We rent out automation cells to small assembly plants and look after them with our own fitters. For the jobs that still need a person walking between bench and machine, we want a dual-arm wheeled humanoid manipulator: a driven base, an upright body with a head, and two arms with grippers.

1. We need 60 a year, at no more than €30,000 each for parts and labour.
2. Each hand carries 2 kg at full stretch, at least 600 mm from shoulder to fingertip, and grips parts up to 70 mm wide.
3. The hands pick at 600 mm above the floor, with the gripper at any slant, and set down at 1,600 mm with it level. Both points lie at least 150 mm ahead of the base.
4. It drives under guards 1,500 mm high and through gates 800 mm wide. The base fits within 650 x 550 mm. The whole weighs at most 55 kg.
5. The elbow can move round a door pillar while the gripper holds its place and attitude.
6. It drives at 0.7 m/s with parts in its hands, on flat, dry indoor floors with dips of up to 5 mm.
7. It works 5 hours on a charge at 48 V, with a mean draw of 140 W. One person changes the battery without dismantling the machine.
8. It has an emergency stop to ISO 13850 with two channels. Nothing may fall when power goes, and a trapped person can be freed without motor power.
9. A 50 N push at the shoulder should not lift a wheel off the floor in any working pose.
10. It carries sensors that we stock: a scanner 65 x 65 x 60 mm (four M3 on 48 x 36), a head camera 90 x 25 x 25 mm (two M3 at 45) and two hand cameras 46 x 42 x 23 mm (two M3 at 20).
11. We have a general machine and sheet-metal shop, and regular suppliers for castings, mouldings, printed parts, forgings, extrusions, coatings and electronics.

The designer's answer:

**Getting the shoulders to two heights without tipping**

1. *The shoulder has to move.* The hand holds its load 670 mm from the shoulder (280 + 160 + 62 + 84 + 84), of which the last 168 lie beyond the last wrist axis. Both points can be as near as 278 + 150 = 428 mm ahead of the base's centre. For a shoulder above that centre, the low pick needs a height of 600 + √(670² − 428²) = 1,115 mm or less. The set-down, with the gripper level, needs 1,600 − √(502² − 260²) = 1,171 mm or more. A fixed column there fails one or the other.

2. *Folding leg, not lifting column.* A short column stroke would cover the heights and cost less, but it can't move weight backward. Two loaded arms held forward pull about 54 N m. Over 45.9 kg, payload included (450 N), that shifts the centre of mass 120 mm forward, and the front casters stand only 201 mm ahead at worst. A leg with ankle, knee and hip can lean back. The shin is 240 mm and the thigh 440 mm.

3. *The controller guards the posture.* Standing, it keeps the centre of mass within 85 mm ahead of the base's centre. This is the price of a short base without ballast. At that limit the robot may drive at only 0.25 m/s, so before each trip the controller has it draw the arms in and crouch. The 4.2 kg battery lies behind the axle to help.

**A base that keeps its grip**

4. Four casters on the chassis carry most of the weight. Rigid drive wheels between them would hang free in a dip, so each 150 mm hub motor trails on a sprung arm. The spring gives 26 mm × 3.1 N/mm = 81 N. At the tyre that is 81 × 82/100 = 66 N, plus 17 N of wheel and the arm's weight: about 85 N. The wheel drops about 9 mm and rises about 13 mm.

**Three leg joints from one cartridge**

5. About 22 kg sits above the hip, payload included. With the thigh level, the knee holds 22 × 9.81 × 0.44 = 95 N m, and arms held forward add up to 54. The 76 mm planetary drive that suits the shoulders peaks at 73, so the leg gets size 25 strain-wave sets at 160:1.
   - Gear: 140 N m mean, 229 peak.
   - Motor: 1.25 × 160 × 0.75 = 150 N m.
   - Brake: 1.6 × 160 = 256 N m before losses.
   - Inside the posture limit I estimate 120 N m at the knee, 90 at the hip and 50 at the ankle, still to be tested.
   
   A crossed roller bearing carries the output, and a 6805 ball bearing the idle side.

6. The links are pairs of 8 mm 6061 plates. If one thigh plate took the whole 229 N m, its section through a slot and a rung hole would see about 72 MPa. Six rungs and a brace tie the pair.

**Seven axes an arm, each against its load**

7. Six axes fix the gripper and leave the elbow no freedom; the seventh lets it move. Bought actuators with brake, encoders and driver inside suit 60 robots a year better than drives of our own. The arm's own weight is estimated.
   - Shoulder pitch and roll: payload 2 × 9.81 × 0.67 = 13 N m, with the arm 27; rated 33.
   - Arm twist and elbow: payload 7.7, with the forearm 12; rated 15.
   - Forearm twist, wrist pitch and yaw: payload at most 4.5, with the hand 6; rated 7.5. The gripper's 10:1 gearing gives only 4, so these have 36:1.
   - Waist: nothing to lift with the torso upright; at 15° of lean, one loaded arm out sideways adds about 42 × sin 15° = 11 N m; rated 33.
   - Head yaw and pitch: about 0.5 kg at 60 mm, 0.3 N m; rated 1 and 4. A servo like the yaw's has no brake and would let the head nod when power goes, so the pitch has the gripper's actuator. That is 10 mm thicker, and sets the head 5 mm higher.
   - Wheels: 5 N m / 0.075 m = 67 N each, against 60 N of grip at friction 0.7.

8. Spar, fork, wrist yokes and gripper frame are 7075; the shoulder brackets are 6061. The elbow has an idle bearing opposite its drive.

**A gripper that closes evenly**

9. A two-ended crank of 22 mm radius pulls both fingers through links, so they meet in the middle. It opens 4 × 22 × cos 25° = 80 mm. With the crank square to its links, the rated 4 N m gives 4 / 2 / 0.022 = 91 N a finger. Toward the ends of travel it would give more, so the driver limits each finger to 90 N. At the tip that loads a carriage with 90 N × 95 mm = 8.5 N m, of the 18.6 that an MGN9H takes.

**Covers without moulds**

10. Injection moulds for some thirty covers would not pay back at 60 a year, so they are PA12 printed in powder. The skirt is one large open tub, which suits vacuum-formed ABS; it flares 4 mm toward its hem for draft.

**Power, stop and cables**

11. A 48 V, 18 Ah pack, 67 mm high, slides onto a blind-mate dock behind a hatch with two screws. The stop button's two channels reach a safety relay. It has the computer ramp the drives down, and 0.8 s later drops two contactors in series. Brakes hold every axis but the head's yaw. Three hold-down buttons lift them without powering a motor.

12. Four trunks and a thin 12 V lead run through the shin, outside the thigh and through hip and waist. The leg's own trunk plugs into each leg drive. The others have no connector between base and chest, so the knee and hip drives are serviced by sliding their rear housings along them. The wrist leads hang in free loops.

**Making**
- Laser-cut aluminium: chassis, rear deck, spine and link plates, bored or drilled where they locate. Battery rails and shin cover are also bent.
- Milled from block: arm brackets, yokes, swing arms, gripper frames, cranks.
- Turned: leg housings, hubs, shafts, posts.
- Powder-printed PA12: covers, fingers, rail caps.
- Coiled wire: wheel springs. Cut sheet: finger pads.
- Bought: actuators, strain-wave sets, motors, bearings, hub wheels, casters, battery, computer and sensors.

**Assembly**
1. Fit posts, casters, wheel units, floor-mounted electronics and switch panel to the chassis, and wire them.
2. Build ankle and knee into the shin, stand it on the top plate, hang the wheel driver, brake chopper and contactors under that plate, bolt it to the posts and lower the skirt over the shin.
3. Add the drive-side thigh plate, the hip cartridge and the idle-side thigh plate, then waist, spine, shoulder drives and head.
4. Build each arm outward, threading the USB leads first.
5. Close the decks, fit the scanner, slide in the battery and close its hatch.

**Check against the brief**
1. Cost: not costed; before release, suppliers' quotes and shop hours at 60 a year have to be added up against the €30,000. Printed covers, one leg cartridge used three times, arm structure shared by left and right, and bought arm drives serve it.
2. Payload: within rated torque on estimated arm weights; to be tested. Reach: met, 690 mm against 600. Opening: met, 80 mm against 70.
3. Heights: the geometry allows both. With the torso leaning 15°, the low pick is 617 mm from the shoulder. A straight leg leaning back 10° puts the shoulder at 1,354 mm; from there the last wrist axis needs 402 of its 502 mm to hold the gripper level at the set-down. Balance under load: to be tested.
4. Folded height: met, 1,361 mm under guards of 1,500. Width over the grippers: met, 624 mm with the arms straight down or forward, for gates of 800. Base: met without the feet, about 560 x 480 mm within 650 x 550; folded, they must keep within the limit too. Mass: the budget is 41.9 kg, but it may come out nearer 48, and the feet come on top; to be weighed.
5. Free elbow: not shown. Seven axes leave one free, but how far it swings the elbow within the joint limits (wrist pitch ±45°, both twists ±90°) has to be worked out for a door pillar.
6. Speed: met when crouched, with payload and arms drawn in: the wheels allow 0.99 m/s, and the controller 0.8. At the forward posture limit it is 0.25 m/s, so the target is missed there. So the controller draws the arms in and crouches before each trip, which costs time. Dips: to be tested. Sills and ramps are outside this design.
7. Run time: 864 Wh / 140 W = 6.2 h; to be tested. A 15 Ah pack would give 720 / 140 = 5.1 h and fall short after losing 3%; this one lasts 5 h until 19% is lost, for about 0.7 kg more. Battery change: met, two screws.
8. Stop, and brakes of wheels, leg, waist, arms and head pitch: to be tested. The head's pitch needs 0.6 N m, twice the estimated load; in the gripper the same brake must keep up to 4 N m of grip, 4 / 0.6 = 6.7 times as much. The head's yaw has no brake: upright it has nothing to lift, but with the torso leaning it may turn aside, so it needs a brake unless the servo's friction proves enough to hold it. The holding torque of the bought actuators' brakes must be confirmed when ordering. Freeing a trapped person with the release buttons: to be tested. The leg's button frees ankle, knee, hip and waist together, and the body then sinks, slowed by the shorted motor windings and the gears' friction. How fast it sinks, and whether it can tip or crush, must be worked out first; if it can, the joints need separate buttons.
9. Push: missed. At the forward limit, (450 N × 0.116 m − 170 N × 0.156 m) / 1.35 m, or roughly 20 N, lifts the rear casters. Sideways it is worse: the centre of mass may lie 40 mm off and the casters stand 137 mm out, so (450 × 0.097 − 170 × 0.137) / 1.35 = 15 N lifts those of one side. For 50 N that lacks 50 × 1.35 − 20.4 = 47 N m: a base 47 / 280 = 0.17 m wider on each side would pass 550 mm, and 47 / (9.81 × 0.137) = 35 kg of ballast would pass 55 kg. So fold-out feet must widen the stance whenever it stands at work; their reach on every side has to be worked out, and they cost mass and floor space beyond the 650 x 550 mm, which the buyer has yet to be asked to accept.
10. Sensors: met, with M3 seats to the stocked patterns: four on 48 x 36 mm for the scanner, two at 45 for the head camera and two at 20 for each hand camera.

The model that follows doesn't have the feet yet. They hold up its release.

design.py (build123d, millimetres) builds the pieces and their assembly, and ends with product, the parts list, where each made piece names the folder of its shop programs. Its other words: bodies: what moves as one, the first standing still; joins: how the copies of a body hold; joints: a tree, each at 0 in the pose drawn; stops: copies that meet at the end of a range; loops: pins that close a linkage; couples: gears, screws, belts and cables; rolls: how it runs on the floor; springs: their two ends; cables: drawn only; order: each copy with the way it comes from, and how far; show: about six seconds of the product at work; along: threaded on before the wire is fixed; yearly: how many are made in a year; spec: the ratings, loads, sizes and flows of such a product; drives: what moves each axis; tools: tool points with their payload. Part 1 of 6:

FILE: design.py
"""Dual-arm wheeled humanoid manipulator: wheeled base, folding leg, torso, head, two seven-axis arms with grippers."""

import math
from bisect import bisect
from collections import defaultdict, namedtuple
from contextlib import contextmanager
from functools import cache
from itertools import accumulate

from build123d import *


X, Y, Z = Vector(1, 0, 0), Vector(0, 1, 0), Vector(0, 0, 1)
UP, DOWN = (Align.CENTER, Align.CENTER, Align.MIN), (Align.CENTER, Align.CENTER, Align.MAX)
SIDES = (1, -1)  # the robot's left, the robot's right

# ---------------------------------------------------------------- fits and fastenings
LEAD, PLAY, TIGHT, GLUE_GAP = 0.5, 0.04, 0.03, 0.06  # lead-in chamfer; pilot, press and bonded seats
REGISTER_PLAY, GEAR_PLAY, RING_GRIP = 0.02, 0.01, 0.01  # between the two housings of a leg gear, turned to suit the measured bore; at its two splines; N7 seats of outer rings
REAR_PLAY = 0.1  # at the end plate and the rear housing; the wave generator's Oldham hub takes it up
DOWEL_FIT, CLAMP_GAP = 0.02, 0.2  # a dowel's hole is this much under size in one part and over size in the other; a bearing's retainer stands this far off its seat
EDGE_BREAK = 0.3  # on the cut edges of the long plates; the short ones are tumbled
DOWEL_SLOT = 2  # between the centres of the slot that takes the second dowel of a pair
WALL, GAP, SEAM = 2.5, 1, 0.2  # printed covers: wall, running gap, gap at a fixed seam
PITCH = {3: 0.5, 4: 0.7, 5: 0.8, 6: 1, 8: 1.25}
CORE = {3: 2.5, 4: 3.3, 5: 4.2, 6: 5, 8: 6.8}
CLEAR = {3: 3.4, 4: 4.5, 5: 5.5, 6: 6.6, 8: 9}
THREAD_DEPTH = {3: 7, 4: 9.5, 5: 11.5, 6: 13.5, 8: 18}
KEY = {3: 2.5, 4: 3, 5: 4, 6: 5, 8: 6}
CAP_D = {3: 5.5, 4: 7, 5: 8.5, 6: 10, 8: 13}
BUTTON_D = {3: 5.7, 4: 7.6, 5: 9.5, 6: 10.5}
LENGTHS = (6, 8, 10, 12, 14, 16, 18, 20, 25, 30, 35, 40, 45, 50)
BOSS_D, WELL_D, BOSS_SEAT, PILOT_HOLE = 10, 6.5, 3, 2.3  # cover bosses for M3 and 2.9 thread-forming screws
WELL_MOUTH = 0.8  # width of the notch where a screw's well runs out through a slanted skin, as a share of the well
INSERT, RUBBER_FOOT, FOOT_SQUEEZE = (4, 5, 8), (10, 3), 0.4  # heat-set insert: thread, outside, length

# ---------------------------------------------------------------- base
BASE_FRONT, BASE_REAR = -274, 274  # length
FRONT_CORNER, REAR_CORNER, WAIST_HALF = (226, -232), (197, 250), 221
FRONT_R, REAR_R, FLARE, HEM_RISE = 50, 75, 4, 14  # the skirt widens toward its hem, which rises to the sides
SKIRT_Z, DECK_Z, SKIRT_WALL = 36, 230, 2.3
RIM_R, RIM_W, LEDGE_W, LUG_W = 8, 8, 26, 30
CHASSIS_Z, CHASSIS_T = 70, 5
CHASSIS_HALF = [(70, -267), (182, -244), (182, -186), (144, -168), (144, -72), (124, -65), (124, -25), (133, -20), (133, 160), (180, 184), (180, 240), (122, 262)]  # narrow between the swing arms, notched for the axle nuts
CHASSIS_WINDOWS = [(0, -172, 120, 89), (-24, -65, 124, 74), (-24, 2, 124, 32), *((s * 45, y, 72, length) for s in SIDES for y, length in ((76, 84), (167, 66)))]  # x, y, width, length
FLOOR_Z = CHASSIS_Z + CHASSIS_T
TOP_Z, TOP_T = 207, 6
PEDESTAL_Z = TOP_Z + TOP_T
POST_D, POSTS = 14, [(s * x, y) for s in SIDES for x, y in ((112, -130), (123, 90))]
PANEL_PROUD, PANEL_OUTLINE = 10, [(-172, 84), (40, 84), (-20, 216), (-160, 216)]
PANEL_SCREWS = [(-135, 150), (-20, 150)]
FRONT_DECK_T, REAR_DECK_T = 4, 2
DECK_SPLIT = [(0, -35), (154, -35), (152, -72), (240, -126)]
DECK_SCREWS = {-1: [(s * 189, -108) for s in SIDES], 1: [(s * 125, 112) for s in SIDES]}
DECK_WASHER_D, DECK_WASHER_T, WASHER_SINK, SPACER_D = 20, 5, 1, 12
DECK_NOTCH, GROMMET_LIP, HARNESS_PITCH = (-46, 38, -13), 2, 6  # notch for the harness: x, width, rear end
Lane = namedtuple("Lane", "d k port bore")  # a trunk's diameter, its place in a flat run, and where it lies in an oblong port and in a round bore
LANES = {"USB": Lane(5, -1.5, (-5.7, -1.7), (-2.6, -2.6)), "right": Lane(5, -0.5, (-1.9, 1.7), (-2.6, 2.6)), "left": Lane(5, 0.5, (1.9, -1.7), (2.6, -2.6)), "leg": Lane(5, 1.5, (5.7, 1.7), (2.6, 2.6)),
         "hub": Lane(2.5, 2.3, (6.2, -2.5), (5.4, 0))}
GROMMET_AT = (DECK_NOTCH[0], DECK_NOTCH[2] - 8)
HUMP_FOOT, HUMP_TOP, HUMP_Z = [(38, -258), (62, -38)], [(41, -122), (47, -52)], 262
HUMP_ROWS = [(0, 0), (0.35, 0), (0.7, 0.3), (0.92, 2), (1, 5)]  # share of the height, and how far the blend draws it in
LIDAR_Y, LIDAR_W, LIDAR_H, DOME_R, LIDAR_HOLES = -153, 65, 38, 22, (48, 36)
LIDAR_THREAD, LIDAR_PLATE_T, LIDAR_SCREWS, RECESS = 5, 8, [(s * 19, -205) for s in SIDES], (70, -237, -117)
VENT_OUTLINE, VENT_T, VENT_R = [(43, -230), (139, -230), (139, -121), (55, -121)], 2, 14
VENT_SLOTS, VENT_SLOT_W = [((128, -203 + 15 * k), (64 + 12.5 * k, -132)) for k in range(5)], 5
VENT_FIELD, VENT_SINK, VENT_EDGE = [(134, -219), (134, -126), (50, -126)], 0.8, 1.2  # the slots lie in a sunk triangle
FAN_AT, FAN_W, FAN_T, FAN_HOLES = [(s * 92, -178) for s in SIDES], 60, 10, 50
STOP_AT, STOP_HOLE, STOP_THREAD, STOP_CAP_D, STOP_NECK = (141, 150), 22.3, 22, 40, 12  # IEC 60947-5-1 panel hole
# The switch panel stands on four posts just under the rear deck. It bears a foot on the deck, and carries every button, so that the deck comes off without a lead
SWITCH_PANEL_HALF, SWITCH_PANEL_T, PANEL_POST_D = [(160, 129), (170, 146), (170, 198), (134, 234), (90, 241)], 4, 8
SWITCH_PANEL_WINDOWS = [(0, 164, 90, 36), (-139, 171, 38, 56), (139, 191, 38, 24)]  # x, y, width, length
SWITCH_PANEL_Z = DECK_Z - SWITCH_PANEL_T
PANEL_UNITS = {"wheels release": "Release button", "leg release": "Release button", "arms release": "Release button", "start": "Start button", "switch": "Main switch", "charge": "Charge socket"}
PANEL_Y, PANEL_PITCH, PANEL_HOLE, PANEL_DEPTH, BEZEL_D = 221, 30, 19, 24, 23
PANEL_AT = {name: ((k - (len(PANEL_UNITS) - 1) / 2) * PANEL_PITCH, PANEL_Y) for k, name in enumerate(PANEL_UNITS)}
CASTER_X, CASTER_Y = 152, (-216, 212)  # all four on the chassis
CASTER_D, CASTER_W, TRAIL, CASTER_HOLES, CASTER_PLATE = 50, 20, 15, 44, (56, 4)
CASTER_WINDOW = 30  # in the chassis over each caster, clear of the converter's and the CAN interface's threads
TRACK, AXLE_Y, WHEEL_D, WHEEL_W, AXLE_D, AXLE_FLATS = 370, -45, 150, 42, 12, 10
SWING_X, SWING_T, SWING_PIVOT, SWING_DROP, SWING_PLAY = 154, 16, (AXLE_Y - 100, 40), 5, 0.1
PIVOT_D, PIVOT_L, BUSH_D, STOP_PIN_D, STOP_BORE, STOP_ARM, STOP_SLOPE = 10, 40, 12, 6, 15, 40, 18
SWING_RISE = 4 * math.degrees(math.asin((STOP_BORE - STOP_PIN_D) / 4 / STOP_ARM)) - SWING_DROP
SWING_STOP, SWING_EYE = (tuple(Vector(SWING_PIVOT) + X.rotate(Axis.Z, angle) * STOP_ARM)[:2] for angle in (STOP_SLOPE, STOP_SLOPE - (SWING_RISE - SWING_DROP) / 2))  # the pin, and the hole round it
SPRING_WIRE, SPRING_D, SPRING_COILS, SPRING_FREE, SPRING_FITTED = 1.8, 16, 12, 76, 50  # 3.1 N/mm, 80 N as fitted
SPRING_Y, SPRING_Z, SPRING_SPIGOT = AXLE_Y - 18, WHEEL_D / 2 + 13, (11.5, 8)  # the spigot is short, so that the coils can follow the arm's arc
PIVOT_HOLE, PIVOT_WASHER = PIVOT_D - PLAY - TIGHT, (8.4, 16, 1.6)
BLOCK_T, BLOCK_SCREWS = PIVOT_L - SWING_T - 2 * SWING_PLAY, (SWING_PIVOT[0] - 7, SWING_PIVOT[0] + 21)
# The flat battery lies behind the axle, against the arms' reach. It slides in from the rear, between two rails and onto its dock
BATTERY, BATTERY_Y, BATTERY_PLAY, DOCK_X, DOCK_NOSE, BATTERY_GRIP = (190, 224, 67), 144, 0.5, 74, (24, 8, 14), (70, 12, 22)  # nose and grip: width, depth, height
BATTERY_RAIL_T, BATTERY_RAIL_L, BATTERY_RAIL_Y, BATTERY_RAIL_FOOT, BATTERY_RAIL_LIP, BATTERY_RAIL_HOLES = 2, 200, 138, 114, 84, (107, 92)  # how far foot and lip reach in x; holes: x, pitch
DOORWAY, HATCH, HATCH_SCREWS, HATCH_PADS = (100, 145), (122, (42, 155)), [(s * 111, 118) for s in SIDES], [(s * 60, FLOOR_Z + BATTERY[2] / 2) for s in SIDES]  # half width and height of each
STAY_H, FRONT_STAY, HATCH_FRAME_Y, STAY_SCREWS = 12, (70, -254), (248, 262), {-1: [(s * 55, -261) for s in SIDES], 1: [(s * 111, 255) for s in SIDES]}  # they tie the skirt to the chassis
BOARD, BOARD_AT, BOARD_HOLES, STANDOFF, BOARD_T, POWER_BOARD_T = (170, 100), (-24, -65), (160, 90), 8, 1.6, 2.4
BOARD_TOP = FLOOR_Z + STANDOFF + POWER_BOARD_T
BRANCHES = {"wheels": -66, "leg": -49, "left": -32, "right": -15}  # where each one's fuse, power plug and signal plug stand in a row
RELEASES = {"wheels": ["wheels"], "leg": ["leg"], "arms": ["left", "right"]}  # the branches whose brakes each button lifts
BOARD_SOCKETS = {**{name: (x, -7) for name, x in BRANCHES.items()}, **{name + " signal": (x, -21) for name, x in BRANCHES.items()}, **{name + " release": (BRANCHES[served[0]] + 1.25, -40) for name, served in RELEASES.items()},
                 "CAN": (8, -21), "battery": (62, 20), "contactor": (22, 27), "chopper": (2, -7), "switch": (44, -15), "charge": (68, -30), "converter": (42, -28), "safety": (54, -40)}
SOCKET_PEGS = (6.17, -3.18, 3)  # Mega-Fit 76829: its two pegs from the middle of its pins, and their hole
AMPS = {"wheel": 7, "leg": 6, "large": 5, "medium": 3, "wrist": 2, "small": 1, "servo": 0.5}  # what each drive draws from the 48 V rail at peak torque and full speed
CHEST_AMPS = {"pitch": AMPS["large"], "chain": AMPS["large"] + 2 * AMPS["medium"] + 3 * AMPS["wrist"] + AMPS["small"], "head": AMPS["servo"]}
BRANCH_AMPS = {"wheels": 2 * AMPS["wheel"], "leg": 3 * AMPS["leg"] + AMPS["large"], "left": sum(CHEST_AMPS.values()), "right": sum(CHEST_AMPS.values()) + AMPS["small"] - AMPS["servo"]}  # the right board feeds the head's pitch
Unit = namedtuple("Unit", "length width height at")
FLOOR_UNITS = {"Computer": Unit(130, 105, 48, (0, -172)), "Converter": Unit(50, 70, 30, (128, -198)), "CAN interface": Unit(50, 70, 22, (-128, -198))}
HUNG_UNITS = {"Wheel driver": Unit(90, 56, 30, (0, -140)), "Brake chopper": Unit(40, 60, 26, (-68, 94)), "Contactor-1": Unit(40, 40, 50, (64, 97)), "Contactor-2": Unit(40, 40, 50, (0, 97))}  # under the top plate
SAFETY_RELAY, DOCK = Unit(100, 60, 23, (0, 164)), Unit(32, 18, 28, (DOCK_X, BATTERY_Y - BATTERY[1] / 2 - 9))
UNITS = {**FLOOR_UNITS, **HUNG_UNITS, "Safety relay": SAFETY_RELAY}
IMU, HUB, HUB_PORTS, HUB_INLET = Unit(24, 24, 12, (0, 110)), Unit(76, 40, 16, (0, 0)), (-18, 0, 18), 18
EAR, EAR_T = 10, 2  # fixing ears of the boxed units

# ---------------------------------------------------------------- leg
ANKLE, SHIN, THIGH, SHIN_ANGLE, THIGH_ANGLE = (-60, 350), 240, 440, 5.5, 112
KNEE = (ANKLE[0] + SHIN * math.cos(math.radians(SHIN_ANGLE)), ANKLE[1] + SHIN * math.sin(math.radians(SHIN_ANGLE)))
HIP = (KNEE[0] + THIGH * math.cos(math.radians(THIGH_ANGLE)), KNEE[1] + THIGH * math.sin(math.radians(THIGH_ANGLE)))
DRUM_D, DRUM_HALF, HOUSING_HALF, LINK_T, REGISTER_D = 108, 80, 42, 8, 90
LINK_OUT = HOUSING_HALF + LINK_T
DRUM_BOLTS, DRUM_DOWEL = (99, 12, 15), (99, 1, 90)  # circle, count, first angle
DRUM_WAIST = [(97, 28), (88, 14)]  # diameter and half length of each step between the motor housing's flanges
DRUM_COVER_T, DRUM_SLOT, DRUM_COVER_SCREW = 1.5, (39, 18, 78), (240, 35)  # slot: place, width, length; screw: angle, place
DRUM_COVER_THREAD, DRUM_COVER_CORE = 5.5, 6.5  # depths of that screw's hole: blind, as the gear's grease room lies behind it
FLANGE_Z, HUB_BOLTS, HUB_DOWEL, HUB_PILOT, PILOT_H = 86, (50, 8, 22.5), (50, 1, 0), 30, 3
# inside of the leg joint, along its axis
SPLINE_D, SPLINE_Z, SPLINE_T, SPLINE_BOLTS = 85, 20, 10, (75, 16, 0)  # size 25 strain-wave set
CUP_D, CUP_Z, CUP_BOSS_D, CUP_BOLTS, CUP_DOWELS, CUP_BORE = 63, 51, 40, (30, 8, 0), (34, 2, 22.5), 20  # 8 x M6 class 12.9 grip 270 N m; the dowels add 120 if a shock makes them slip
STEPPED_DOWEL = [(4, 6), (3.9, 12)]  # diameter and end of shank and head: the head has 0.12 of room in the flexspline, so that the hub's pilot alone centres it
CLAMP_D, CLAMP_Z, CLAMP_T, CLAMP_BOLTS, HUB_BOSS_D = 68, 57, 4, (51, 8, 0), 42
ROLLER, ROLLER_Z, SEAL_LAND_D, SEAL_D = (60, 90, 13), 61, 70, 80  # RB6013 crossed roller
ROLLER_END = ROLLER_Z + ROLLER[2]
ROTOR_BEARING, IDLE_BEARING, ELBOW_BEARING = (17, 30, 7), (25, 37, 7), (12, 21, 5)  # 6903, 6805, 6801
FRONT_BEARING_Z, SHAFT_SEAL, ROD_SEAL, SEAL_GRIP, LIP_GRIP = 8, (17, 26, 4), (6, 10, 2), 0.2, 0.5  # the seals' oversize outside, and undersize at the lip
STATOR_D, STATOR_Z, ROTOR_D, ROTOR_Z, ROTOR_SEAT = 76, (-18, 6), 46, (-16, 4), 20
SHAFT_END_D, SHAFT_BORE, SHAFT_Z = 14, 7, (-51, 31)
END_PLATE_Z, END_PLATE_BOLTS, END_FLOAT = (-29, -20), (83, 4, 45), 0.2  # room behind the rear bearing for the lengths to scatter
BRAKE_D, BRAKE_T, BRAKE_HUB_D, BRAKE_BOLTS = 56, 18, 24, (48, 3, 0)
DRIVER_D, DRIVER_Z, DRIVER_BOLTS, DRIVER_FLAT = 74, -55, (66, 3, 60), 27
ROD_D, ROD_SPIGOT, ROD_Z, ROD_BUSH, MAGNET = ROD_SEAL[0], 5, (-53, 67), (6, 8, 6), (4, 3)
ENCODER_RING, READ_R, READ_GAP = (30, 3), 12.5, 0.5
CAN_BORE, CAN_WALL, STUB_BORE, PORT, PORT_Z, PORT_LINER = 84, 4, 18, (18, 10, 3.2), -34, (0.5, 8)  # port: width, height, corner; its liner: wall, length
SERVICE_WINDOW, SERVICE_Z, SERVICE_TURN = (62, 20, 6.5), -64, {"ankle": 60, "knee": 0, "hip": 90}  # in the rear housing, over the driver's plugs, and how far that is turned to lie under a cover
IDLE_SEAT = IDLE_BEARING[1] + RING_GRIP  # H7: the idle side floats, and slides off its bearing
RING_D, RING_T = 100, 14
THIGH_IN, THIGH_T, THIGH_R = FLANGE_Z + RING_T, 8, 52
RUNG_D, RUNGS, BRACE, BRACE_AT = 8, [(190 + 36 * k, 42) for k in range(6)], (25, 12), (258, 4)
BRACE_SCREWS, CLIPS = [(BRACE_AT[0] + s * 6.5, BRACE_AT[1]) for s in SIDES], [(147, 2), (226, 2)]
CLIP_WAY = (21, 26, 9)  # from the screw, width, height
CHEEK_T, CHEEK_FOOT, CHEEK_SCREWS, CHEEK_DOWELS = 10, (-32, 68), (-18, 18, 54), (0, 36)
SHIN_HALF, SHIN_COVER_T, SHIN_COVER_END, SHIN_FLANGE, SHIN_SCREWS = 50, 2, 21, (48, 18), [(80, 42), (160, 42)]
PELVIS_HALF, PELVIS_R, PELVIS_TOP, PELVIS_NOTCH = 90, 58.5, 97, (4, 54)
WAIST_Z, WAIST_BLOCK_T, PELVIS_PLATE_HALF, WAIST_SCREWS, FRAME_DOWELS = 94, 12, 40, (-29, 0, 29), (-15, 15)
PELVIS_FIX_Z, PELVIS_TIES = 62, [(s * 72, 78) for s in SIDES]

# ---------------------------------------------------------------- bought actuators: output face at z = 0, case behind it
Drive = namedtuple("Drive", "name d length flange_d m out_bolts out_pilot case_bolts case_pilot bore")
LARGE = Drive("Large actuator", 76, 56, 48, 4, (36, 6, 30), 18, (62, 6, 30), 44, 14)
MEDIUM = Drive("Medium actuator", 57, 54, 35, 3, (27, 6, 30), 18, (38, 4, 45), 28, 13)
SMALL = Drive("Small actuator", 56, 46, 35, 3, (27, 6, 30), 18, (38, 4, 45), 28, 6)
WRIST = SMALL._replace(name="Wrist actuator")  # the same case, geared lower to hold the payload on the three axes of the wrist
SERVO = Drive("Head servo", 46, 48, 30, 3, (23, 4, 45), 16, (30, 4, 45), 20, 13)  # every bore on a camera lead's way passes its plug, 12.1 across
CLOCK_PIN, CASE_PIN_ANGLE, WAIST_TURN = 4, 180, 60  # a dowel stands this high on each bolt circle; the waist drive is turned by one bolt, so that its socket clears the spine
CABLE_BUSH, LEAD_BUSH, STUB_BUSH = (14, 18, 5), (8, 11, 9), (16, STUB_BORE, 6)  # bore, outside, length
FLARED_BUSH = (14, 18, 9, 17, 7)  # the same, and the width and depth of its mouth
PROUD, SPIGOT, FLANGE_DEPTH, FRONT_BOLTS, SOCKET = 2, 2, 11, (50, 4, 45), (5, 12, 11)  # socket: depth, width, length

# ---------------------------------------------------------------- torso, from the waist seam
TORSO_Z = PELVIS_TOP + 3
TORSO_ROWS = [(0, 88, 58, 4), (48, 88, 60, 3.7), (97, 90, 65, 3.5), (128, 96, 69, 3.4), (156, 110, 72, 3.3), (173, 122, 73, 3.2), (198, 138, 74, 3.1), (234, 146, 73, 3.1),
              (268, 142, 65, 3), (286, 131, 57, 2.8), (295, 114, 52, 2.6), (301, 84, 48, 2.4), (311, 58, 41, 2.2), (325, 37, 32, 2), (340, 28, 28, 2)]  # height, half width, half depth, fullness
TORSO_HALF, TORSO_WALL, COLLAR = 122, 3, [(52, 249), (84, 300), (112, 345)]
SHOULDER_X, SHOULDER_Z, TRIM_D, TRIM_T, TRIM_SCREWS, TRIM_MOUTH = 224, 234, 122, 23, (54, 94), 10
SPINE_IN, SPINE_T, MOUNT_T, MOUNT_HALF, MOUNT_SCREWS, MOUNT_DOWELS = 34, 4, 12, 40, 30, (-22, 22)
NECK_Z, NECK_PLATE, NECK_SCREWS = 344, (56, 10), 22
BACK_SLOT, BACK_SLOT_PITCH, BACK_VENTS = (44, 4), 9, [(s * x, z) for s in SIDES for x, z in ((30, 50), (70, 212))]
TORSO_TIES = [(s * 79, 48) for s in SIDES]
CHEST_SCREWS, COLLAR_SCREWS, HUB_Z = [(s * 32, 138) for s in SIDES], [(s * 34, 264) for s in SIDES], 178
CHEST_BOARD, CHEST_BOARD_HOLES, CHEST_BOARD_Z = (104, 52), (60, 42), {1: 92, -1: 148}  # one for each arm
CHEST_SOCKETS = {"trunk": (-42, -8), "trunk signal": (-42, 10), "chain": (42, -8), "chain signal": (42, 10), "pitch": (6, 10), "head": (-12, 10)}
WAIST = Plane((0, 0, WAIST_Z - TORSO_Z), x_dir=Y, z_dir=-Z)
FOOT_Z = WAIST_Z - TORSO_Z + LARGE.length
NECK = Plane((0, 0, NECK_Z), x_dir=Y, z_dir=Z)

# ---------------------------------------------------------------- head, from its pitch axis
HEAD_AT, HEAD_NOD = (0, -12, 381), 30
HEAD_ROWS = [(-31, 41, -43, 36), (-8, 44, -46, 52), (17, 46.5, -47, 62), (36, 48, -47, 66), (48, 50.5, -51, 67), (68, 52, -51, 66), (86, 47, -48, 61), (98, 42, -43, 55)]  # height, half width, face, back
HEAD_SEAM, HEAD_CROWN, NAPE, HEAD_LEAD = 8, 8, (66, -2), (28, 15)
FACE_PANEL, BROW = [(-36, 40, -30, 42), (-50, 33, -24, 29)], (70, 1)  # the raised face: depth, half width, bottom, top; the panel over the camera: width, height
HEAD_CAMERA, HEAD_CAMERA_AT, HEAD_CAMERA_TILT, HEAD_CAMERA_HOLES = (90, 25, 25), (-53, 63), 40, 45
CAMERA_THREAD, HEAD_CAMERA_SEAT, DRIVER_HOLE = 4, 5, 4
NECK_T, HEAD_FIX, HEAD_TIES = 5, [(-6, 24), (-6, 52)], [(s * x, z) for s in SIDES for x, z in ((30, 80), (39, 2))]
EAR_X, EAR_Y, EAR_W, EAR_Z, EAR_LUGS, EAR_SCREW_Z = 42, -6, 12, (-29, 60), [(-28, -20, 11), (-11, 5, 12), (12, 32, 15), (44, 58, 16)], 38
NOD = Plane((SERVO.length / 2, 0, 0), x_dir=Y, z_dir=X)
NECK_IN_HEAD = Plane(NECK.origin - Vector(HEAD_AT), x_dir=Y, z_dir=Z)

# ---------------------------------------------------------------- arm, hanging from the shoulder centre
UPPER_ARM, FOREARM, WRIST_OFFSET = 280, 160, 62
BARREL_R, BARREL_Y, BARREL_SEAM, BARREL_EDGE, BARREL_SCREWS = 43, (-30, 37), 3, 8, [(-35, s * 33) for s in SIDES]
SHOULDER_PITCH = Plane((-78, 0, 0), x_dir=Y, z_dir=X)
SHOULDER_ROLL = Plane((0, -31, 0), x_dir=-X, z_dir=-Y)
ARM_TWIST = Plane((0, 0, -135), x_dir=Y, z_dir=-Z)
ELBOW_X = 34
ELBOW = Plane((ELBOW_X, 0, 0), x_dir=Z, z_dir=X)
ELBOW_IN_ARM = Plane((ELBOW_X, 0, -UPPER_ARM), x_dir=Z, z_dir=X)
FORE_TWIST = Plane((0, 0, -119), x_dir=(-X).rotate(Axis.Z, -15), z_dir=-Z)  # turned, so that its plugs stand beside the camera's lead
TWIST_IN_WRIST = Plane(FORE_TWIST.origin + Z * FOREARM, x_dir=-X, z_dir=-Z)
WRIST_PITCH = Plane((SMALL.length / 2, 0, 0), x_dir=Y, z_dir=X)
WRIST_YAW = Plane((0, SMALL.length / 2, 0), x_dir=-X, z_dir=Y)
YAW_TURN = 45  # the yaw drive's socket looks this far back toward the forearm, out of the gripper's swing
YAW_IN_WRIST = Plane(WRIST_YAW.origin - Z * WRIST_OFFSET, x_dir=(-X).rotate(Axis.Y, YAW_TURN), z_dir=Y)
GRIPPER = Plane((0, 0, -84), x_dir=X, z_dir=-Z)
BRACKET_T, YOKE_T, FLANGE_T = 7, 6, 8
ROLL_HALF, SPAR_HALF, FORK_HALF, AXLE_T = 27, 20, 23, 3
ROLL_RIB, ROLL_HAUNCH, CORNER_R = (12, 45, -62), (-23, -55), 2  # the thick leg: thickness, recess, lower end; its haunch: depth, top
SHOULDER_HAUNCH = (-40, 9, 21, 8.2)  # how far it runs out, how far forward, where it starts beside the leads' slot, and the radius at its root
SPAR_R, SPAR_WEB_T, SPAR_WEB_END, SPAR_FLARE = 25, 9, -249, (-186, -212)
SPAR_RIB_T, SPAR_CHANNEL, SPAR_PLUG_ROOM = 15.5, (-7, 10.5), 30
CAP_R, CAP_HALF, CAP_SCREW, BEAD_D, BEAD_Z = 42, 49, (12.5, 60), 91, (-105, -100)
CAP_ROWS = [(-103, 42, 42, 2), (-86, 43, 45, 2.8), (-66, 45, 47.5, 3.4), (-48, 46, 49.5, 3.8), (-28, 42, 50.5, 4), (-8, 36, 50.5, 4)]  # height, half width, half depth, fullness
ARM_ROWS = [(-280, 32, -33, 33, 6), (-262, 32.3, -31, 34, 6), (-240, 32.6, -26, 36, 5), (-220, 34, -23, 38, 4), (-197, 39.5, -25, 40, 3.2), (-170, 42, -34, 41, 2.7), (-135, 42, -41, 42, 2.2), (-106, 42, -42, 42, 2)]  # height, half width, front, back, fullness
ELBOW_R, ARM_TIES, ARM_FIX_Z = 36, [(s * 36.5, z) for s in SIDES for z in (-122, -147, -172)], (-157, -180)
ARM_MOUTH = 10.5  # from the seam to where the wells of the ties open
GUARD, GUARD_X, GUARD_Z, GUARD_PEG, ROLL_FIX_X = (30, 36), 36, -74, 7, 10
FORK_ROWS = [(-114, 35, 34, 2.2), (-102, 38, 34, 2.8), (-88, 43, 33, 4.5), (-74, 45.5, 32, 6), (-58, 45.5, 32.5, 6), (-42, 45.5, 34.5, 6), (37, 45.5, 37, 6)]  # place, half width, half height, fullness
FORK_BRIDGE, FORK_FLOOR, FORK_TIES, FORK_FIX_X = 68, 45, 11, 18  # from the elbow down to the bridge, and to the floor
FORK_FACET, FORK_FACET_Y = [(31, -72), (20, -99)], -31  # the flat on the bridge: half width at each end
FORK_DOWEL, FORK_WINDOW = -18, 20
POSE = {1: dict(pitch=6, roll=3, twist=-4, elbow=61, turn=4, nod=5), -1: dict(pitch=12, roll=-1, twist=-10, elbow=68, turn=3, nod=2)}

# ---------------------------------------------------------------- gripper: z toward the tips, y up
CRANK_R, LINK_L, LINK_W, PIN_Y, CRANK_SHUT, CRANK_SWING, PIN_D, PIN_BUSH = 22, 45, 10, 16, 155, 130, 4, 6
CRANK_Z, LINK_Z, LINK_THICK = (2.5, 7), 7.1, 4
FRAME_T, FRAME_R, FRAME_HALF, FRAME_POST, STRUT_ROOT, STRUT_W, RAIL_BED = 4, 30, 87, (13, 14), (15, 25.5), 4.5, (33, 8)  # the bed under the rail: where it starts, width
RAIL, RAIL_Z, RAIL_PITCH, RAIL_COUNTERBORE = (160, 9, 6.5), 14, 20, (6, 3.5)  # MGN9
CARRIAGE, CARRIAGE_X, CARRIAGE_HOLES, CARRIAGE_TOP, CARRIAGE_THREAD = (39.9, 20, 8), 20.4, (16, 15), 24, 3  # MGN9H, 18.6 N m in pitch and in yaw: 90 N at the tip asks 8.5 and 1.4
RAIL_CAP, RAIL_CAP_SCREW = (70, 10, (4, 15), 20), 83.5  # inner end, half width, height of its cheeks, top
CARRIER_T, PAD_T, FINGER_ROOT, FINGER_TIP = 5.5, 1.5, (31, 21), (5, 4)
FINGER_SCREWS, FINGER_SLEEVE = [(9, s * 15) for s in SIDES], (3.2, 4.5, 8, 8, 1)  # sleeve: bore, outside, length under the flange, flange, its thickness
FINGER_Z, FINGER_MOUTH = (CARRIAGE_TOP + CARRIER_T, 42, 104), 45
WRIST_CAMERA, WRIST_CAMERA_AT, WRIST_CAMERA_TILT, WRIST_CAMERA_HOLES = (46, 42, 23), (79, 25), 36, 20
CAMERA_LUG, CAMERA_SCREWS, CAMERA_PLATE_T = (38, 42), [(s * 11, 36) for s in SIDES], 7
CRANK_PIN = (CRANK_R * math.cos(math.radians(CRANK_SHUT)), CRANK_R * math.sin(math.radians(CRANK_SHUT)))
LINK_ANGLE = math.degrees(math.asin((PIN_Y - CRANK_PIN[1]) / LINK_L))
PIN_X = CRANK_PIN[0] + LINK_L * math.cos(math.radians(LINK_ANGLE))
STROKE = -2 * CRANK_PIN[0]


# ================================================================ sculpted bodies
def cross_section(x, y0, y1, z0, z1, n, mid, slope, side):
    """The outline across X at x: y0 to y1 wide at height mid, z0 to z1 high. n: 2 an ellipse, 3 full, 6 nearly square; (above, below) if they differ. Both halves lean in from mid by slope, the draft."""
    y, half, edges = (y0 + y1) / 2, (y1 - y0) / 2, []
    for high, power in zip((z1 - mid, z0 - mid), n if isinstance(n, tuple) else (n, n)):
        if abs(high) < 1e-6:
            edges.append(Edge.make_line((x, y1, mid), (x, y0, mid)))
            continue
        lean = min(slope * abs(high), 0.6 * half)
        turns = [k * math.pi / 400 for k in range(401)]
        rise = [abs(math.sin(t)) ** (2 / power) if 0 < k < 400 else 0 for k, t in enumerate(turns)]
        fine = [Vector(x, y + (half - lean * r) * math.copysign(abs(math.cos(t)) ** (2 / power), math.cos(t)), mid + high * r) for t, r in zip(turns, rise)]
        run = [0, *accumulate((b - a).length for a, b in zip(fine, fine[1:]))]
        spots = [(bisect(run, s := run[-1] * k / 12) - 1, s) for k in range(1, 12)]
        points = [fine[0], *(fine[i] + (fine[i + 1] - fine[i]) * ((s - run[i]) / (run[i + 1] - run[i])) for i, s in spots), fine[-1]]
        ways = [Vector(0, -lean, way * high).normalized() * (run[-1] / 12) for way in (1, -1)]
        edges.append(Edge.make_spline(points, ways, parameters=list(range(13)), scale=False))
    return Wire([edges[side < 0], Edge.make_line((x, y0, mid), (x, y1, mid))] if side else edges)


def rounded(s, depth, how):
    """Rows that close the end s over depth: a "dome", a barrel about "y" or "z" (which narrows at its tip, for draft), or "flat" with an edge of that radius."""
    x, y0, y1, z0, z1, n, mid = s
    y, out = (y0 + y1) / 2, []
    for f in (0.12, 0.2, 0.3, 0.4, 0.5, 0.6, 0.7, 0.8, 0.87, 0.93, 0.97, 0.99, 1):
        fy, fz = {"dome": (f, f), "y": (1, f), "z": (f, 1 - (1 - f) ** 4 * 1.3), "flat": (1, 1)}[how]
        edge = abs(depth) * (1 - f) * (how == "flat")
        out.append((x + depth * (1 - math.sqrt(1 - f * f)), y + (y0 - y) * fy + edge, y + (y1 - y) * fy - edge, mid + (z0 - mid) * fz + edge, mid + (z1 - mid) * fz - edge, n, mid))
    return out


def even(rows):
    """Rows at even steps, on curves that pass through the given ones and never overshoot them: a loft through uneven sections bulges."""
    flat = [(*r[:5], *(r[5] if isinstance(r[5], tuple) else (r[5], r[5])), r[6]) for r in rows]
    steps = [math.hypot(b[0] - a[0], max(abs(v - u) for u, v in zip(a[1:5], b[1:5]))) for a, b in zip(flat, flat[1:])]
    rates = [[(v - u) / h for u, v in zip(a, b)] for a, b, h in zip(flat, flat[1:], steps)]
    slopes = [rates[0], *([2 * p * q / (p + q) if p * q > 0 else 0 for p, q in zip(a, b)] for a, b in zip(rates, rates[1:])), rates[-1]]
    out, count = [], min(max(round(sum(steps) / 15), 20), 40)
    for i in range(count):
        s, k = i * sum(steps) / (count - 1), 0
        while k < len(steps) - 1 and s > steps[k]:
            s, k = s - steps[k], k + 1
        t, h = s / steps[k], steps[k]
        r = [(1 + 2 * t) * (1 - t) ** 2 * a + t * (1 - t) ** 2 * h * p + t * t * (3 - 2 * t) * b + t * t * (t - 1) * h * q for a, b, p, q in zip(flat[k], flat[k + 1], slopes[k], slopes[k + 1])]
        out.append((*r[:5], (r[5], r[6]), r[7]))
    return out


def laid(rows, wall, start, end, past):
    rows = [(*r[:5], r[5] if len(r) > 5 else 2.5, r[6] if len(r) > 6 else (r[3] + r[4]) / 2) for r in rows]
    if wall:
        slope = lambda k, i: (rows[min(k + 1, len(rows) - 1)][i] - rows[max(k - 1, 0)][i]) / (rows[min(k + 1, len(rows) - 1)][0] - rows[max(k - 1, 0)][0])
        rows = [(r[0], *(r[i] + wall * math.hypot(1, slope(k, i)) * (1 if i % 2 else -1) for i in range(1, 5)), *r[5:]) for k, r in enumerate(rows)]
    for way, how in ((1, start), (-1, end)):
        first, rest = (rows[0], rows[1:]) if way > 0 else (rows[-1], rows[-2::-1])
        first = (first[0] + way * (wall if how else -past * bool(wall)), *first[1:])
        rows = ((rounded(first, way * max(how[0] - wall, 1), how[1]) if how else [first]) + rest)[::way]
    return even(rows)


def body(rows, wall=0.0, start=None, end=None, side=0, past=1.0, draft=0, at=Plane.XY):
    """A smooth solid along X through rows (x, y0, y1, z0, z1, n, mid); n and mid may be left off; mid = z0 (a flat bottom) is for solid bodies with square or dome ends only.
    start, end: (depth, "dome", "y", "z" or "flat") closes that end inside the first or last x, round or with an edge radius, and the next row lies further in than depth; None cuts it square and leaves it open.
    With wall: the room inside, which runs past an open end. side: 1 or -1 gives only what lies above or below mid; a room then reaches 1 past it, so that a half shell is the one less the other. at: where X, Y and Z lie."""
    rows = [(*r[:6], r[6] - side * bool(wall)) for r in laid(rows, wall, start, end, past)]
    near = [(rows[max(k - 1, 0)], rows[min(k + 1, len(rows) - 1)]) for k in range(len(rows))]
    steep = [min(math.hypot(1, max(abs(b[1] - a[1]), abs(b[2] - a[2])) / (b[0] - a[0])), 4) for a, b in near]
    return Solid.make_loft([at * cross_section(*r, math.tan(math.radians(draft)) * s, side) for r, s in zip(rows, steep)])


UPRIGHT = Plane((0, 0, 0), x_dir=Z, z_dir=Y)  # rows run upward, widths along X, depths along Y


# ================================================================ features
def facing(point, way):
    """A place at point whose z looks along way."""
    return Location(Plane(Vector(point), z_dir=way))


def level(points, z):
    return [Vector(x, y, z) for x, y in points]


def across_y(points, y):
    return [Vector(x, y, z) for x, z in points]


def moved(points, by):
    return [Vector(p) + by for p in points]


def grid(dx, dy, at=(0, 0)):
    return [(at[0] + i * dx / 2, at[1] + j * dy / 2) for i in SIDES for j in SIDES]


def bolt_circle(pattern, z=0, plane=Plane.XY, at=(0, 0)):
    d, count, first = pattern
    angles = [math.radians(first + 360 * k / count) for k in range(count)]
    return [plane.from_local_coords((at[0] + d / 2 * math.cos(a), at[1] + d / 2 * math.sin(a), z)) for a in angles]


def both_sides(half):
    """An outline from its half on +x."""
    return [*half, *((-x, y) for x, y in reversed(half) if x)]


def pegs(points, way, d, length):
    return [Solid.make_cylinder(d / 2, length, Plane(Vector(p), z_dir=way)) for p in points]


def slab(x, y, z):
    """A box between the limits on each axis."""
    low, high = zip(*(sorted(v) for v in (x, y, z)))
    return Solid.make_box(*(b - a for a, b in zip(low, high)), Plane(low))


def drill(points, way, d, depth, lead=0):
    with Locations(*[facing(p, -way) for p in points]):
        Cylinder(d / 2, depth, align=DOWN, mode=Mode.SUBTRACT)
        if lead:
            Cone(d / 2, d / 2 + lead, lead, align=DOWN, mode=Mode.SUBTRACT)


def tap(points, way, m, through=0):
    drill(points, way, m, through or THREAD_DEPTH[m])
    if not through:
        drill(points, way, CORE[m], THREAD_DEPTH[m] + 3 * PITCH[m])


def dowel_hole(points, way, d, depth, tight=False, blind=False):
    """Reamed to grip a dowel or to slide on it; in a blind hole the drill goes ahead of the reamer."""
    drill(points, way, d - DOWEL_FIT if tight else d + DOWEL_FIT, depth)
    if blind:
        drill(points, way, d - 0.2, depth + 0.5)
        with Locations(*[facing(Vector(p) + way * (depth + 0.5), way) for p in points]):
            Cone(d / 2 - 0.1, 0, 0.3 * (d - 0.2), align=UP, mode=Mode.SUBTRACT)


def dowel_pair(first, second, d, thick):
    """In a plate on z = 0: a reamed hole for the first dowel, and for the second a slot toward it, which takes up the scatter of their distance."""
    dowel_hole(level([first], 0), Z, d, thick)
    with BuildSketch() as slot:
        SlotCenterPoint(second, Vector(second) + (Vector(first) - Vector(second)).normalized() * DOWEL_SLOT / 2, d + DOWEL_FIT)
    extrude(slot.sketch, thick, dir=Z, mode=Mode.SUBTRACT)


def countersink(points, way, m, depth):
    drill(points, way, CLEAR[m], depth, lead=(2.24 * m - CLEAR[m]) / 2)  # ISO 10642


def screw_well(seats, way, grip=BOSS_SEAT, reach=70):
    """A cover's screw hole: clearance beyond the head's seat, and a well for head and driver."""
    add(pegs(moved(seats, -way), way, CLEAR[3], grip + 2), mode=Mode.SUBTRACT)
    add(pegs(seats, -way, WELL_D, reach), mode=Mode.SUBTRACT)


def well_mouth(start, up, out, d=WELL_D):
    """Opens a well toward out, from start on its axis upward, so that the skin beside it ends in a land and not in a feather edge."""
    width = WELL_MOUTH * d
    with BuildSketch(Plane(Vector(start), x_dir=up, z_dir=out)) as notch:
        SlotOverall(3 * width, width, align=(Align.MIN, Align.CENTER))
    extrude(notch.sketch, d, dir=out, mode=Mode.SUBTRACT)


def turned(start, outside, inside=(), lead=LEAD):
    """Revolves steps of (diameter, up to z) from z = start, with a lead-in on each outer corner."""
    def steps(rows):
        ends = [start, *(z for _, z in rows)]
        return [p for (d, z), below in zip(rows, ends) for p in ((d / 2, below), (d / 2, z))]
    corners = [Vector(p) for p in steps(outside) + steps(inside or [(0, outside[-1][1])])[::-1]]
    outline = []
    for before, here, after in zip(corners[-1:] + corners, corners, corners[1:] + corners[:1]):
        back, on = before - here, after - here
        if lead and here.X and on.cross(back).Z > 0 and min(back.length, on.length) > 1.9 * lead:
            outline += [here + back.normalized() * lead, here + on.normalized() * lead]
        else:
            outline.append(here)
    with BuildSketch(Plane.XZ) as profile:
        Polygon(*[(p.X, p.Y) for p in outline], align=None)
    revolve(profile.sketch, Axis.Z)


def nooks(sketch):
    """The inside corners of a sketch, which a cutter leaves round."""
    face = sketch.faces()[0]
    around = [Vector(math.cos(math.radians(a)), math.sin(math.radians(a))) * 0.2 for a in range(3, 360, 10)]
    return [v for v in face.vertices() if sum(face.is_inside(v.center() + step) for step in around) > 19]


def prism(plane, points, depth, radius=0, mode=Mode.ADD):
    """Extrudes an outline, with round corners, along the plane's normal."""
    with BuildSketch(plane) as outline:
        Polygon(*points, align=None)
        if radius:
            fillet(outline.vertices(), radius)
    extrude(outline.sketch, depth, dir=plane.z_dir, mode=mode)


def tongue(plane, radius, toward, reach, thick, half=0):
    """One leg of a bracket: round about the plane's origin, square where it meets the other leg."""
    half = half or radius
    with BuildSketch(Plane(plane.origin, x_dir=toward, z_dir=plane.z_dir)) as outline:
        Circle(radius)
        Rectangle(reach, 2 * half, align=(Align.MIN, Align.CENTER))
        if half < radius:
            fillet(nooks(outline.sketch_local), 12)
    extrude(outline.sketch, abs(thick), dir=plane.z_dir * math.copysign(1, thick))


def rear_of(drive, plane):
    return plane.offset(-drive.length)


def output_pin(drive, plane=Plane.XY):
    return bolt_circle((drive.out_bolts[0], 1, 0), 0, plane)


def case_pin(drive, plane=Plane.XY, turn=0):
    return bolt_circle((drive.case_bolts[0], 1, CASE_PIN_ANGLE + turn), -drive.length, plane)


def output_seat(drive, plane, thick):
    """Pilot bore, dowel hole and bolt circle for an actuator's output."""
    drill([plane.origin], plane.z_dir, drive.out_pilot, thick, LEAD)
    dowel_hole(output_pin(drive, plane), plane.z_dir, drive.m, thick)
    drill(bolt_circle(drive.out_bolts, 0, plane), plane.z_dir, CLEAR[drive.m], thick)


def case_seat(drive, plane, thick):
    """Pilot bore, dowel hole and bolt circle for the back of an actuator's case."""
    drill([rear_of(drive, plane).origin], -plane.z_dir, drive.case_pilot, thick, LEAD)
    dowel_hole(case_pin(drive, plane), -plane.z_dir, drive.m, thick)
    drill(bolt_circle(drive.case_bolts, -drive.length, plane), -plane.z_dir, CLEAR[drive.m], thick)


def hollow(outer, room, solid=()):
    """A cover: its skin less the room inside, in which bosses and pads stand."""
    add(outer)
    add(room.cut(*solid) if solid else room, mode=Mode.SUBTRACT)


def keep(solid):
    add(solid, mode=Mode.INTERSECT)


def remove(*solids):
    add(list(solids), mode=Mode.SUBTRACT)


# ================================================================ covers of the base
@cache
def base_plan(grow=0):
    (fx, fy), (rx, ry) = FRONT_CORNER, REAR_CORNER
    with BuildSketch() as plan:
        with BuildLine():
            ThreePointArc((-fx, fy), (0, BASE_FRONT), (fx, fy))
            ThreePointArc((rx, ry), (0, BASE_REAR), (-rx, ry))
            for s in SIDES:
                ThreePointArc((s * fx, fy), (s * WAIST_HALF, 0), (s * rx, ry))
        make_face()
        fillet([v for v in plan.vertices() if v.Y < 0], FRONT_R)
        fillet([v for v in plan.vertices() if v.Y > 0], REAR_R)
        if grow:
            offset(amount=grow)
    return plan.sketch.face()


@cache
def skirt_body(grow=0, below=0):
    """The drafted tub, grown on its sides and top, and running on below its hem."""
    ends = [Pos(Z=z) * base_plan(grow + FLARE * (DECK_Z - z) / (DECK_Z - SKIRT_Z)).outer_wire() for z in (SKIRT_Z - below, DECK_Z + grow)]
    with BuildPart() as tub:
        add(Solid.make_loft(ends, ruled=True))
        fillet(tub.edges().group_by(Axis.Z)[-1], RIM_R + grow)
    return tub.part.solid()


def base_slab(grow, low, high):
    return Solid.extrude(Pos(Z=low) * base_plan(grow), Z * (high - low))


@cache
def panel_screws(side):
    """Places on the skirt's outside, each with the way that it faces."""
    return [min(skirt_body().find_intersection_points(Axis((0, y, z), X * side)), key=lambda hit: -side * hit[0].X) for y, z in PANEL_SCREWS]


HEM_R = (WAIST_HALF ** 2 + HEM_RISE ** 2) / (2 * HEM_RISE)


def doorway():
    """The battery's way through the rear of the skirt."""
    half, top = DOORWAY
    return slab((-half, half), (BASE_REAR - 40, BASE_REAR + 10), (0, top))


def make_skirt():
    screws = DECK_SCREWS[1] + DECK_SCREWS[-1]
    with BuildPart() as part:
        hollow(skirt_body(), skirt_body(-SKIRT_WALL, 1))
        with BuildSketch(Plane.XY.offset(DECK_Z)):
            add(base_plan(-LEDGE_W))
            for x, y in screws:
                SlotCenterPoint((x + math.copysign(100, x), y), (x, y), LUG_W, mode=Mode.SUBTRACT)
            offset(amount=-11)
            offset(amount=11)
        extrude(amount=-SKIRT_WALL - 1, mode=Mode.SUBTRACT)
        keep(Solid.make_cylinder(HEM_R, 700, Plane((0, -350, SKIRT_Z + HEM_R), z_dir=Y)))
        remove(doorway())
        drill(level(screws, DECK_Z), -Z, CLEAR[5], SKIRT_WALL + 1)
        drill(across_y(HATCH_SCREWS, BASE_REAR), -Y, CLEAR[4], 20)
        for point, way in panel_screws(1) + panel_screws(-1):
            drill([point + way], -way, CLEAR[3], SKIRT_WALL + 2)
    return part.part

def insert_holes(mouths, way):
    drill(mouths, way, INSERT[1], INSERT[2] + 1.5)


def make_front_stay():
    """Glued into the nose of the skirt; it stands on the chassis."""
    half, back = FRONT_STAY
    with BuildPart() as part:
        add(slab((-half, half), (BASE_FRONT - 10, back), (FLOOR_Z, FLOOR_Z + STAY_H)))
        keep(skirt_body(-SKIRT_WALL - 0.03))
        insert_holes(level(STAY_SCREWS[-1], FLOOR_Z), Z)
    return part.part


@cache
def hatch_seat(grow):
    """How far back the hatch's screws pass this layer of the skirt."""
    (x, z), _ = HATCH_SCREWS
    return max(point.Y for point, _ in skirt_body(grow).find_intersection_points(Axis((x, 0, z), Y)))


def make_hatch_frame():
    """Glued into the skirt round the doorway; it stands on the chassis, and takes the hatch's screws."""
    (half, (_, top)), (jamb, lintel) = HATCH, HATCH_FRAME_Y
    with BuildPart() as part:
        add(slab((-half, half), (jamb, BASE_REAR + 10), (FLOOR_Z, top)))
        remove(doorway(), slab((-DOORWAY[0], DOORWAY[0]), (jamb, lintel), (FLOOR_Z, top)))
        keep(skirt_body(-SKIRT_WALL - 0.03))
        insert_holes(level(STAY_SCREWS[1], FLOOR_Z), Z)
        insert_holes(across_y(HATCH_SCREWS, hatch_seat(-SKIRT_WALL) - 1), -Y)
        drill(across_y(HATCH_SCREWS, BASE_REAR), -Y, INSERT[1], BASE_REAR - hatch_seat(-SKIRT_WALL) + 2)
    return part.part


HATCH_PAD_Y = BATTERY_Y + BATTERY[1] / 2 + RUBBER_FOOT[1] - FOOT_SQUEEZE


def make_battery_hatch():
    """Covers the doorway; two rubber feet on its bosses press the battery onto its dock."""
    half, heights = HATCH
    with BuildPart() as part:
        prism(Plane.XZ.offset(-BASE_REAR - 10), both_sides([(half, z) for z in heights]), 40, 8)
        keep(skirt_body(WALL + 1))
        remove(skirt_body(0.03).cut(*pegs(across_y(HATCH_PADS, HATCH_PAD_Y), Y, RUBBER_FOOT[0] + 4, 30)))
        drill(across_y(HATCH_SCREWS, BASE_REAR + 10), -Y, CLEAR[4], 30)
        drill(across_y(HATCH_SCREWS, hatch_seat(WALL)), Y, BUTTON_D[4] + 1, 10)
    return part.part


@cache
def make_left_side_panel():
    with BuildPart() as part:
        with BuildSketch(Plane.YZ.offset(180)) as outline:
            Polygon(*PANEL_OUTLINE, align=None)
            fillet(outline.vertices(), 20)
        extrude(amount=80)
        keep(skirt_body(PANEL_PROUD))
        room = Solid.extrude(Face(outline.sketch.face().outer_wire().offset_2d(-WALL)), X * 80) & skirt_body(PANEL_PROUD - WALL)
        remove(room.cut(*(pegs([point - way], way, BOSS_D, PANEL_PROUD)[0] for point, way in panel_screws(1))))
        remove(skirt_body(0.03))
        for point, way in panel_screws(1):
            drill([point], way, PILOT_HOLE, PANEL_PROUD - 1.8)
    return part.part


def make_right_side_panel():
    return mirror(make_left_side_panel(), Plane.YZ)


@cache
def hump_body(inset=0):
    low = DECK_Z + FRONT_DECK_T
    with BuildPart() as hump:
        for share, blend in HUMP_ROWS:
            front, rear = (Vector(a) + (Vector(b) - Vector(a)) * share for a, b in zip(HUMP_FOOT, HUMP_TOP))
            with BuildSketch(Plane.XY.offset(low + share * (HUMP_Z - inset - low))) as sketch:
                Polygon(*both_sides([(front.X - inset - blend, front.Y + 5 * inset + blend), (rear.X - inset - blend, rear.Y - inset - blend)]), align=None)
                fillet(sketch.vertices(), 18 - 6 * share - inset - blend)
        loft()
    return hump.part.solid()


def lidar_recess(grow=0):
    width, front, rear = RECESS
    with BuildPart() as recess:
        with BuildSketch(Plane.XY.offset(DECK_Z - 1)) as sketch:
            with Locations((0, (front + rear) / 2)):
                Rectangle(width + 2 * grow, rear - front + 2 * grow)
            fillet(sketch.vertices().group_by(Axis.Y)[0], width / 2 - 2 + grow)
        extrude(amount=HUMP_Z - DECK_Z + 2)
    return recess.part.solid()


def vent_outline(side, grow=0):
    with BuildSketch() as outline:
        Polygon(*[(side * x, y) for x, y in VENT_OUTLINE][::side], align=None)
        fillet([v for v in outline.vertices() if abs(v.X) > 100 or v.Y < -200], VENT_R)
        if grow:
            offset(amount=grow)
    return outline.sketch.face()


def make_front_deck():
    top = DECK_Z + FRONT_DECK_T
    with BuildPart() as part:
        add(base_slab(-RIM_W - 0.5, DECK_Z, top))
        prism(Plane.XY.offset(DECK_Z), both_sides([*DECK_SPLIT, (240, -300)])[::-1], FRONT_DECK_T, mode=Mode.INTERSECT)
        add(hump_body())
        under = hump_body(TORSO_WALL)
        remove(under.fuse(Solid.extrude(under.faces().sort_by(Axis.Z)[0], -Z * FRONT_DECK_T)).cut(lidar_recess(WALL)))
        remove(lidar_recess())
        for s in SIDES:
            remove(Solid.extrude(Pos(Z=DECK_Z) * vent_outline(s, -4), Z * FRONT_DECK_T))
        drill(level(DECK_SCREWS[-1], top), -Z, CLEAR[5], FRONT_DECK_T)
        drill(level(DECK_SCREWS[-1], top), -Z, DECK_WASHER_D + GAP, WASHER_SINK)
    return part.part


@cache
def make_left_vent():
    top = DECK_Z + FRONT_DECK_T
    x, y = VENT_OUTLINE[-1]
    with BuildPart() as part:
        extrude(Pos(Z=top) * vent_outline(1), VENT_T, dir=Z)
        fillet(part.edges().group_by(Axis.Z)[-1], VENT_EDGE)
        prism(Plane.XY.offset(top + VENT_T - VENT_SINK), VENT_FIELD, VENT_SINK, 4, Mode.SUBTRACT)
        extrude(Pos(Z=top) * vent_outline(1, -4 - SEAM), 3, dir=-Z)
        for z, centre, size in ((top + 1, (x + 2, y - 20), (14, 38)), (top + 17, (x - 7, y - 4), (4, 6))):  # the corner that runs up the lidar's hood
            with BuildSketch(Plane.XY.offset(z)):
                with Locations(centre):
                    Rectangle(*size)
        loft(ruled=True)
        remove(Pos(X=SEAM) * hump_body())
        with BuildSketch(Plane.XY.offset(DECK_Z)):
            for a, b in VENT_SLOTS:
                SlotCenterPoint((Vector(a) + Vector(b)) / 2, b, VENT_SLOT_W)
        extrude(amount=FRONT_DECK_T + VENT_T + 6, mode=Mode.SUBTRACT)
    return part.part


def make_right_vent():
    return mirror(make_left_vent(), Plane.YZ)


def make_rear_deck():
    notch_x, notch_w, notch_end = DECK_NOTCH
    with BuildPart() as part:
        with BuildSketch():
            add(base_plan(-RIM_W - 0.5))
            Polygon(*both_sides([*((x + 0.5 * bool(x), y + 0.5) for x, y in DECK_SPLIT), (240, -300)])[::-1], align=None, mode=Mode.SUBTRACT)
            with Locations(*[(s * (FLANGE_Z + CHEEK_T / 2), CHEEK_FOOT[1] + GAP) for s in SIDES]):
                RectangleRounded(CHEEK_T + 2 * GAP, 200, 1, align=(Align.CENTER, Align.MAX), mode=Mode.SUBTRACT)
            with Locations((notch_x, notch_end)):
                RectangleRounded(notch_w, 50, 5, align=(Align.CENTER, Align.MAX), mode=Mode.SUBTRACT)
        extrude(amount=REAR_DECK_T)
        drill(level(DECK_SCREWS[1], 0), Z, CLEAR[5], REAR_DECK_T)
        drill(level([STOP_AT], 0), Z, STOP_CAP_D + 2 * GAP, REAR_DECK_T)  # it lifts off over the buttons
        drill(level(PANEL_AT.values(), 0), Z, BEZEL_D + 2 * GAP, REAR_DECK_T)
    return part.part


# ================================================================ covers of the leg
def make_shin_cover():
    """A bent channel over the shin plates; its web lies on z = 0 and its flanges point up."""
    t, (start, height) = SHIN_COVER_T, SHIN_FLANGE
    with BuildPart() as part:
        with BuildSketch(Plane.YZ.offset(start)):
            RectangleRounded(2 * (LINK_OUT + t), 4 * height, 2 * t, align=(Align.CENTER, Align.MIN))
            with Locations((0, t)):
                RectangleRounded(2 * LINK_OUT, 4 * height, t, align=(Align.CENTER, Align.MIN), mode=Mode.SUBTRACT)
            Rectangle(4 * LINK_OUT, 2 * height, mode=Mode.INTERSECT)
        extrude(amount=SHIN - 2 * start)
        add(slab((SHIN_COVER_END, SHIN - SHIN_COVER_END), (-LINK_OUT + 2 * t, LINK_OUT - 2 * t), (0, t)))
        drill([(x, -LINK_OUT - t, DRUM_D / 2 - y) for x, y in SHIN_SCREWS], Y, CLEAR[3], 2 * (LINK_OUT + t))
    return part.part


def drum_cover_screw(side, radius):
    """The place of a drum cover's screw, and the way that it goes in."""
    angle, z = DRUM_COVER_SCREW
    return bolt_circle((2 * radius, 1, angle), side * z), -X.rotate(Axis.Z, angle)
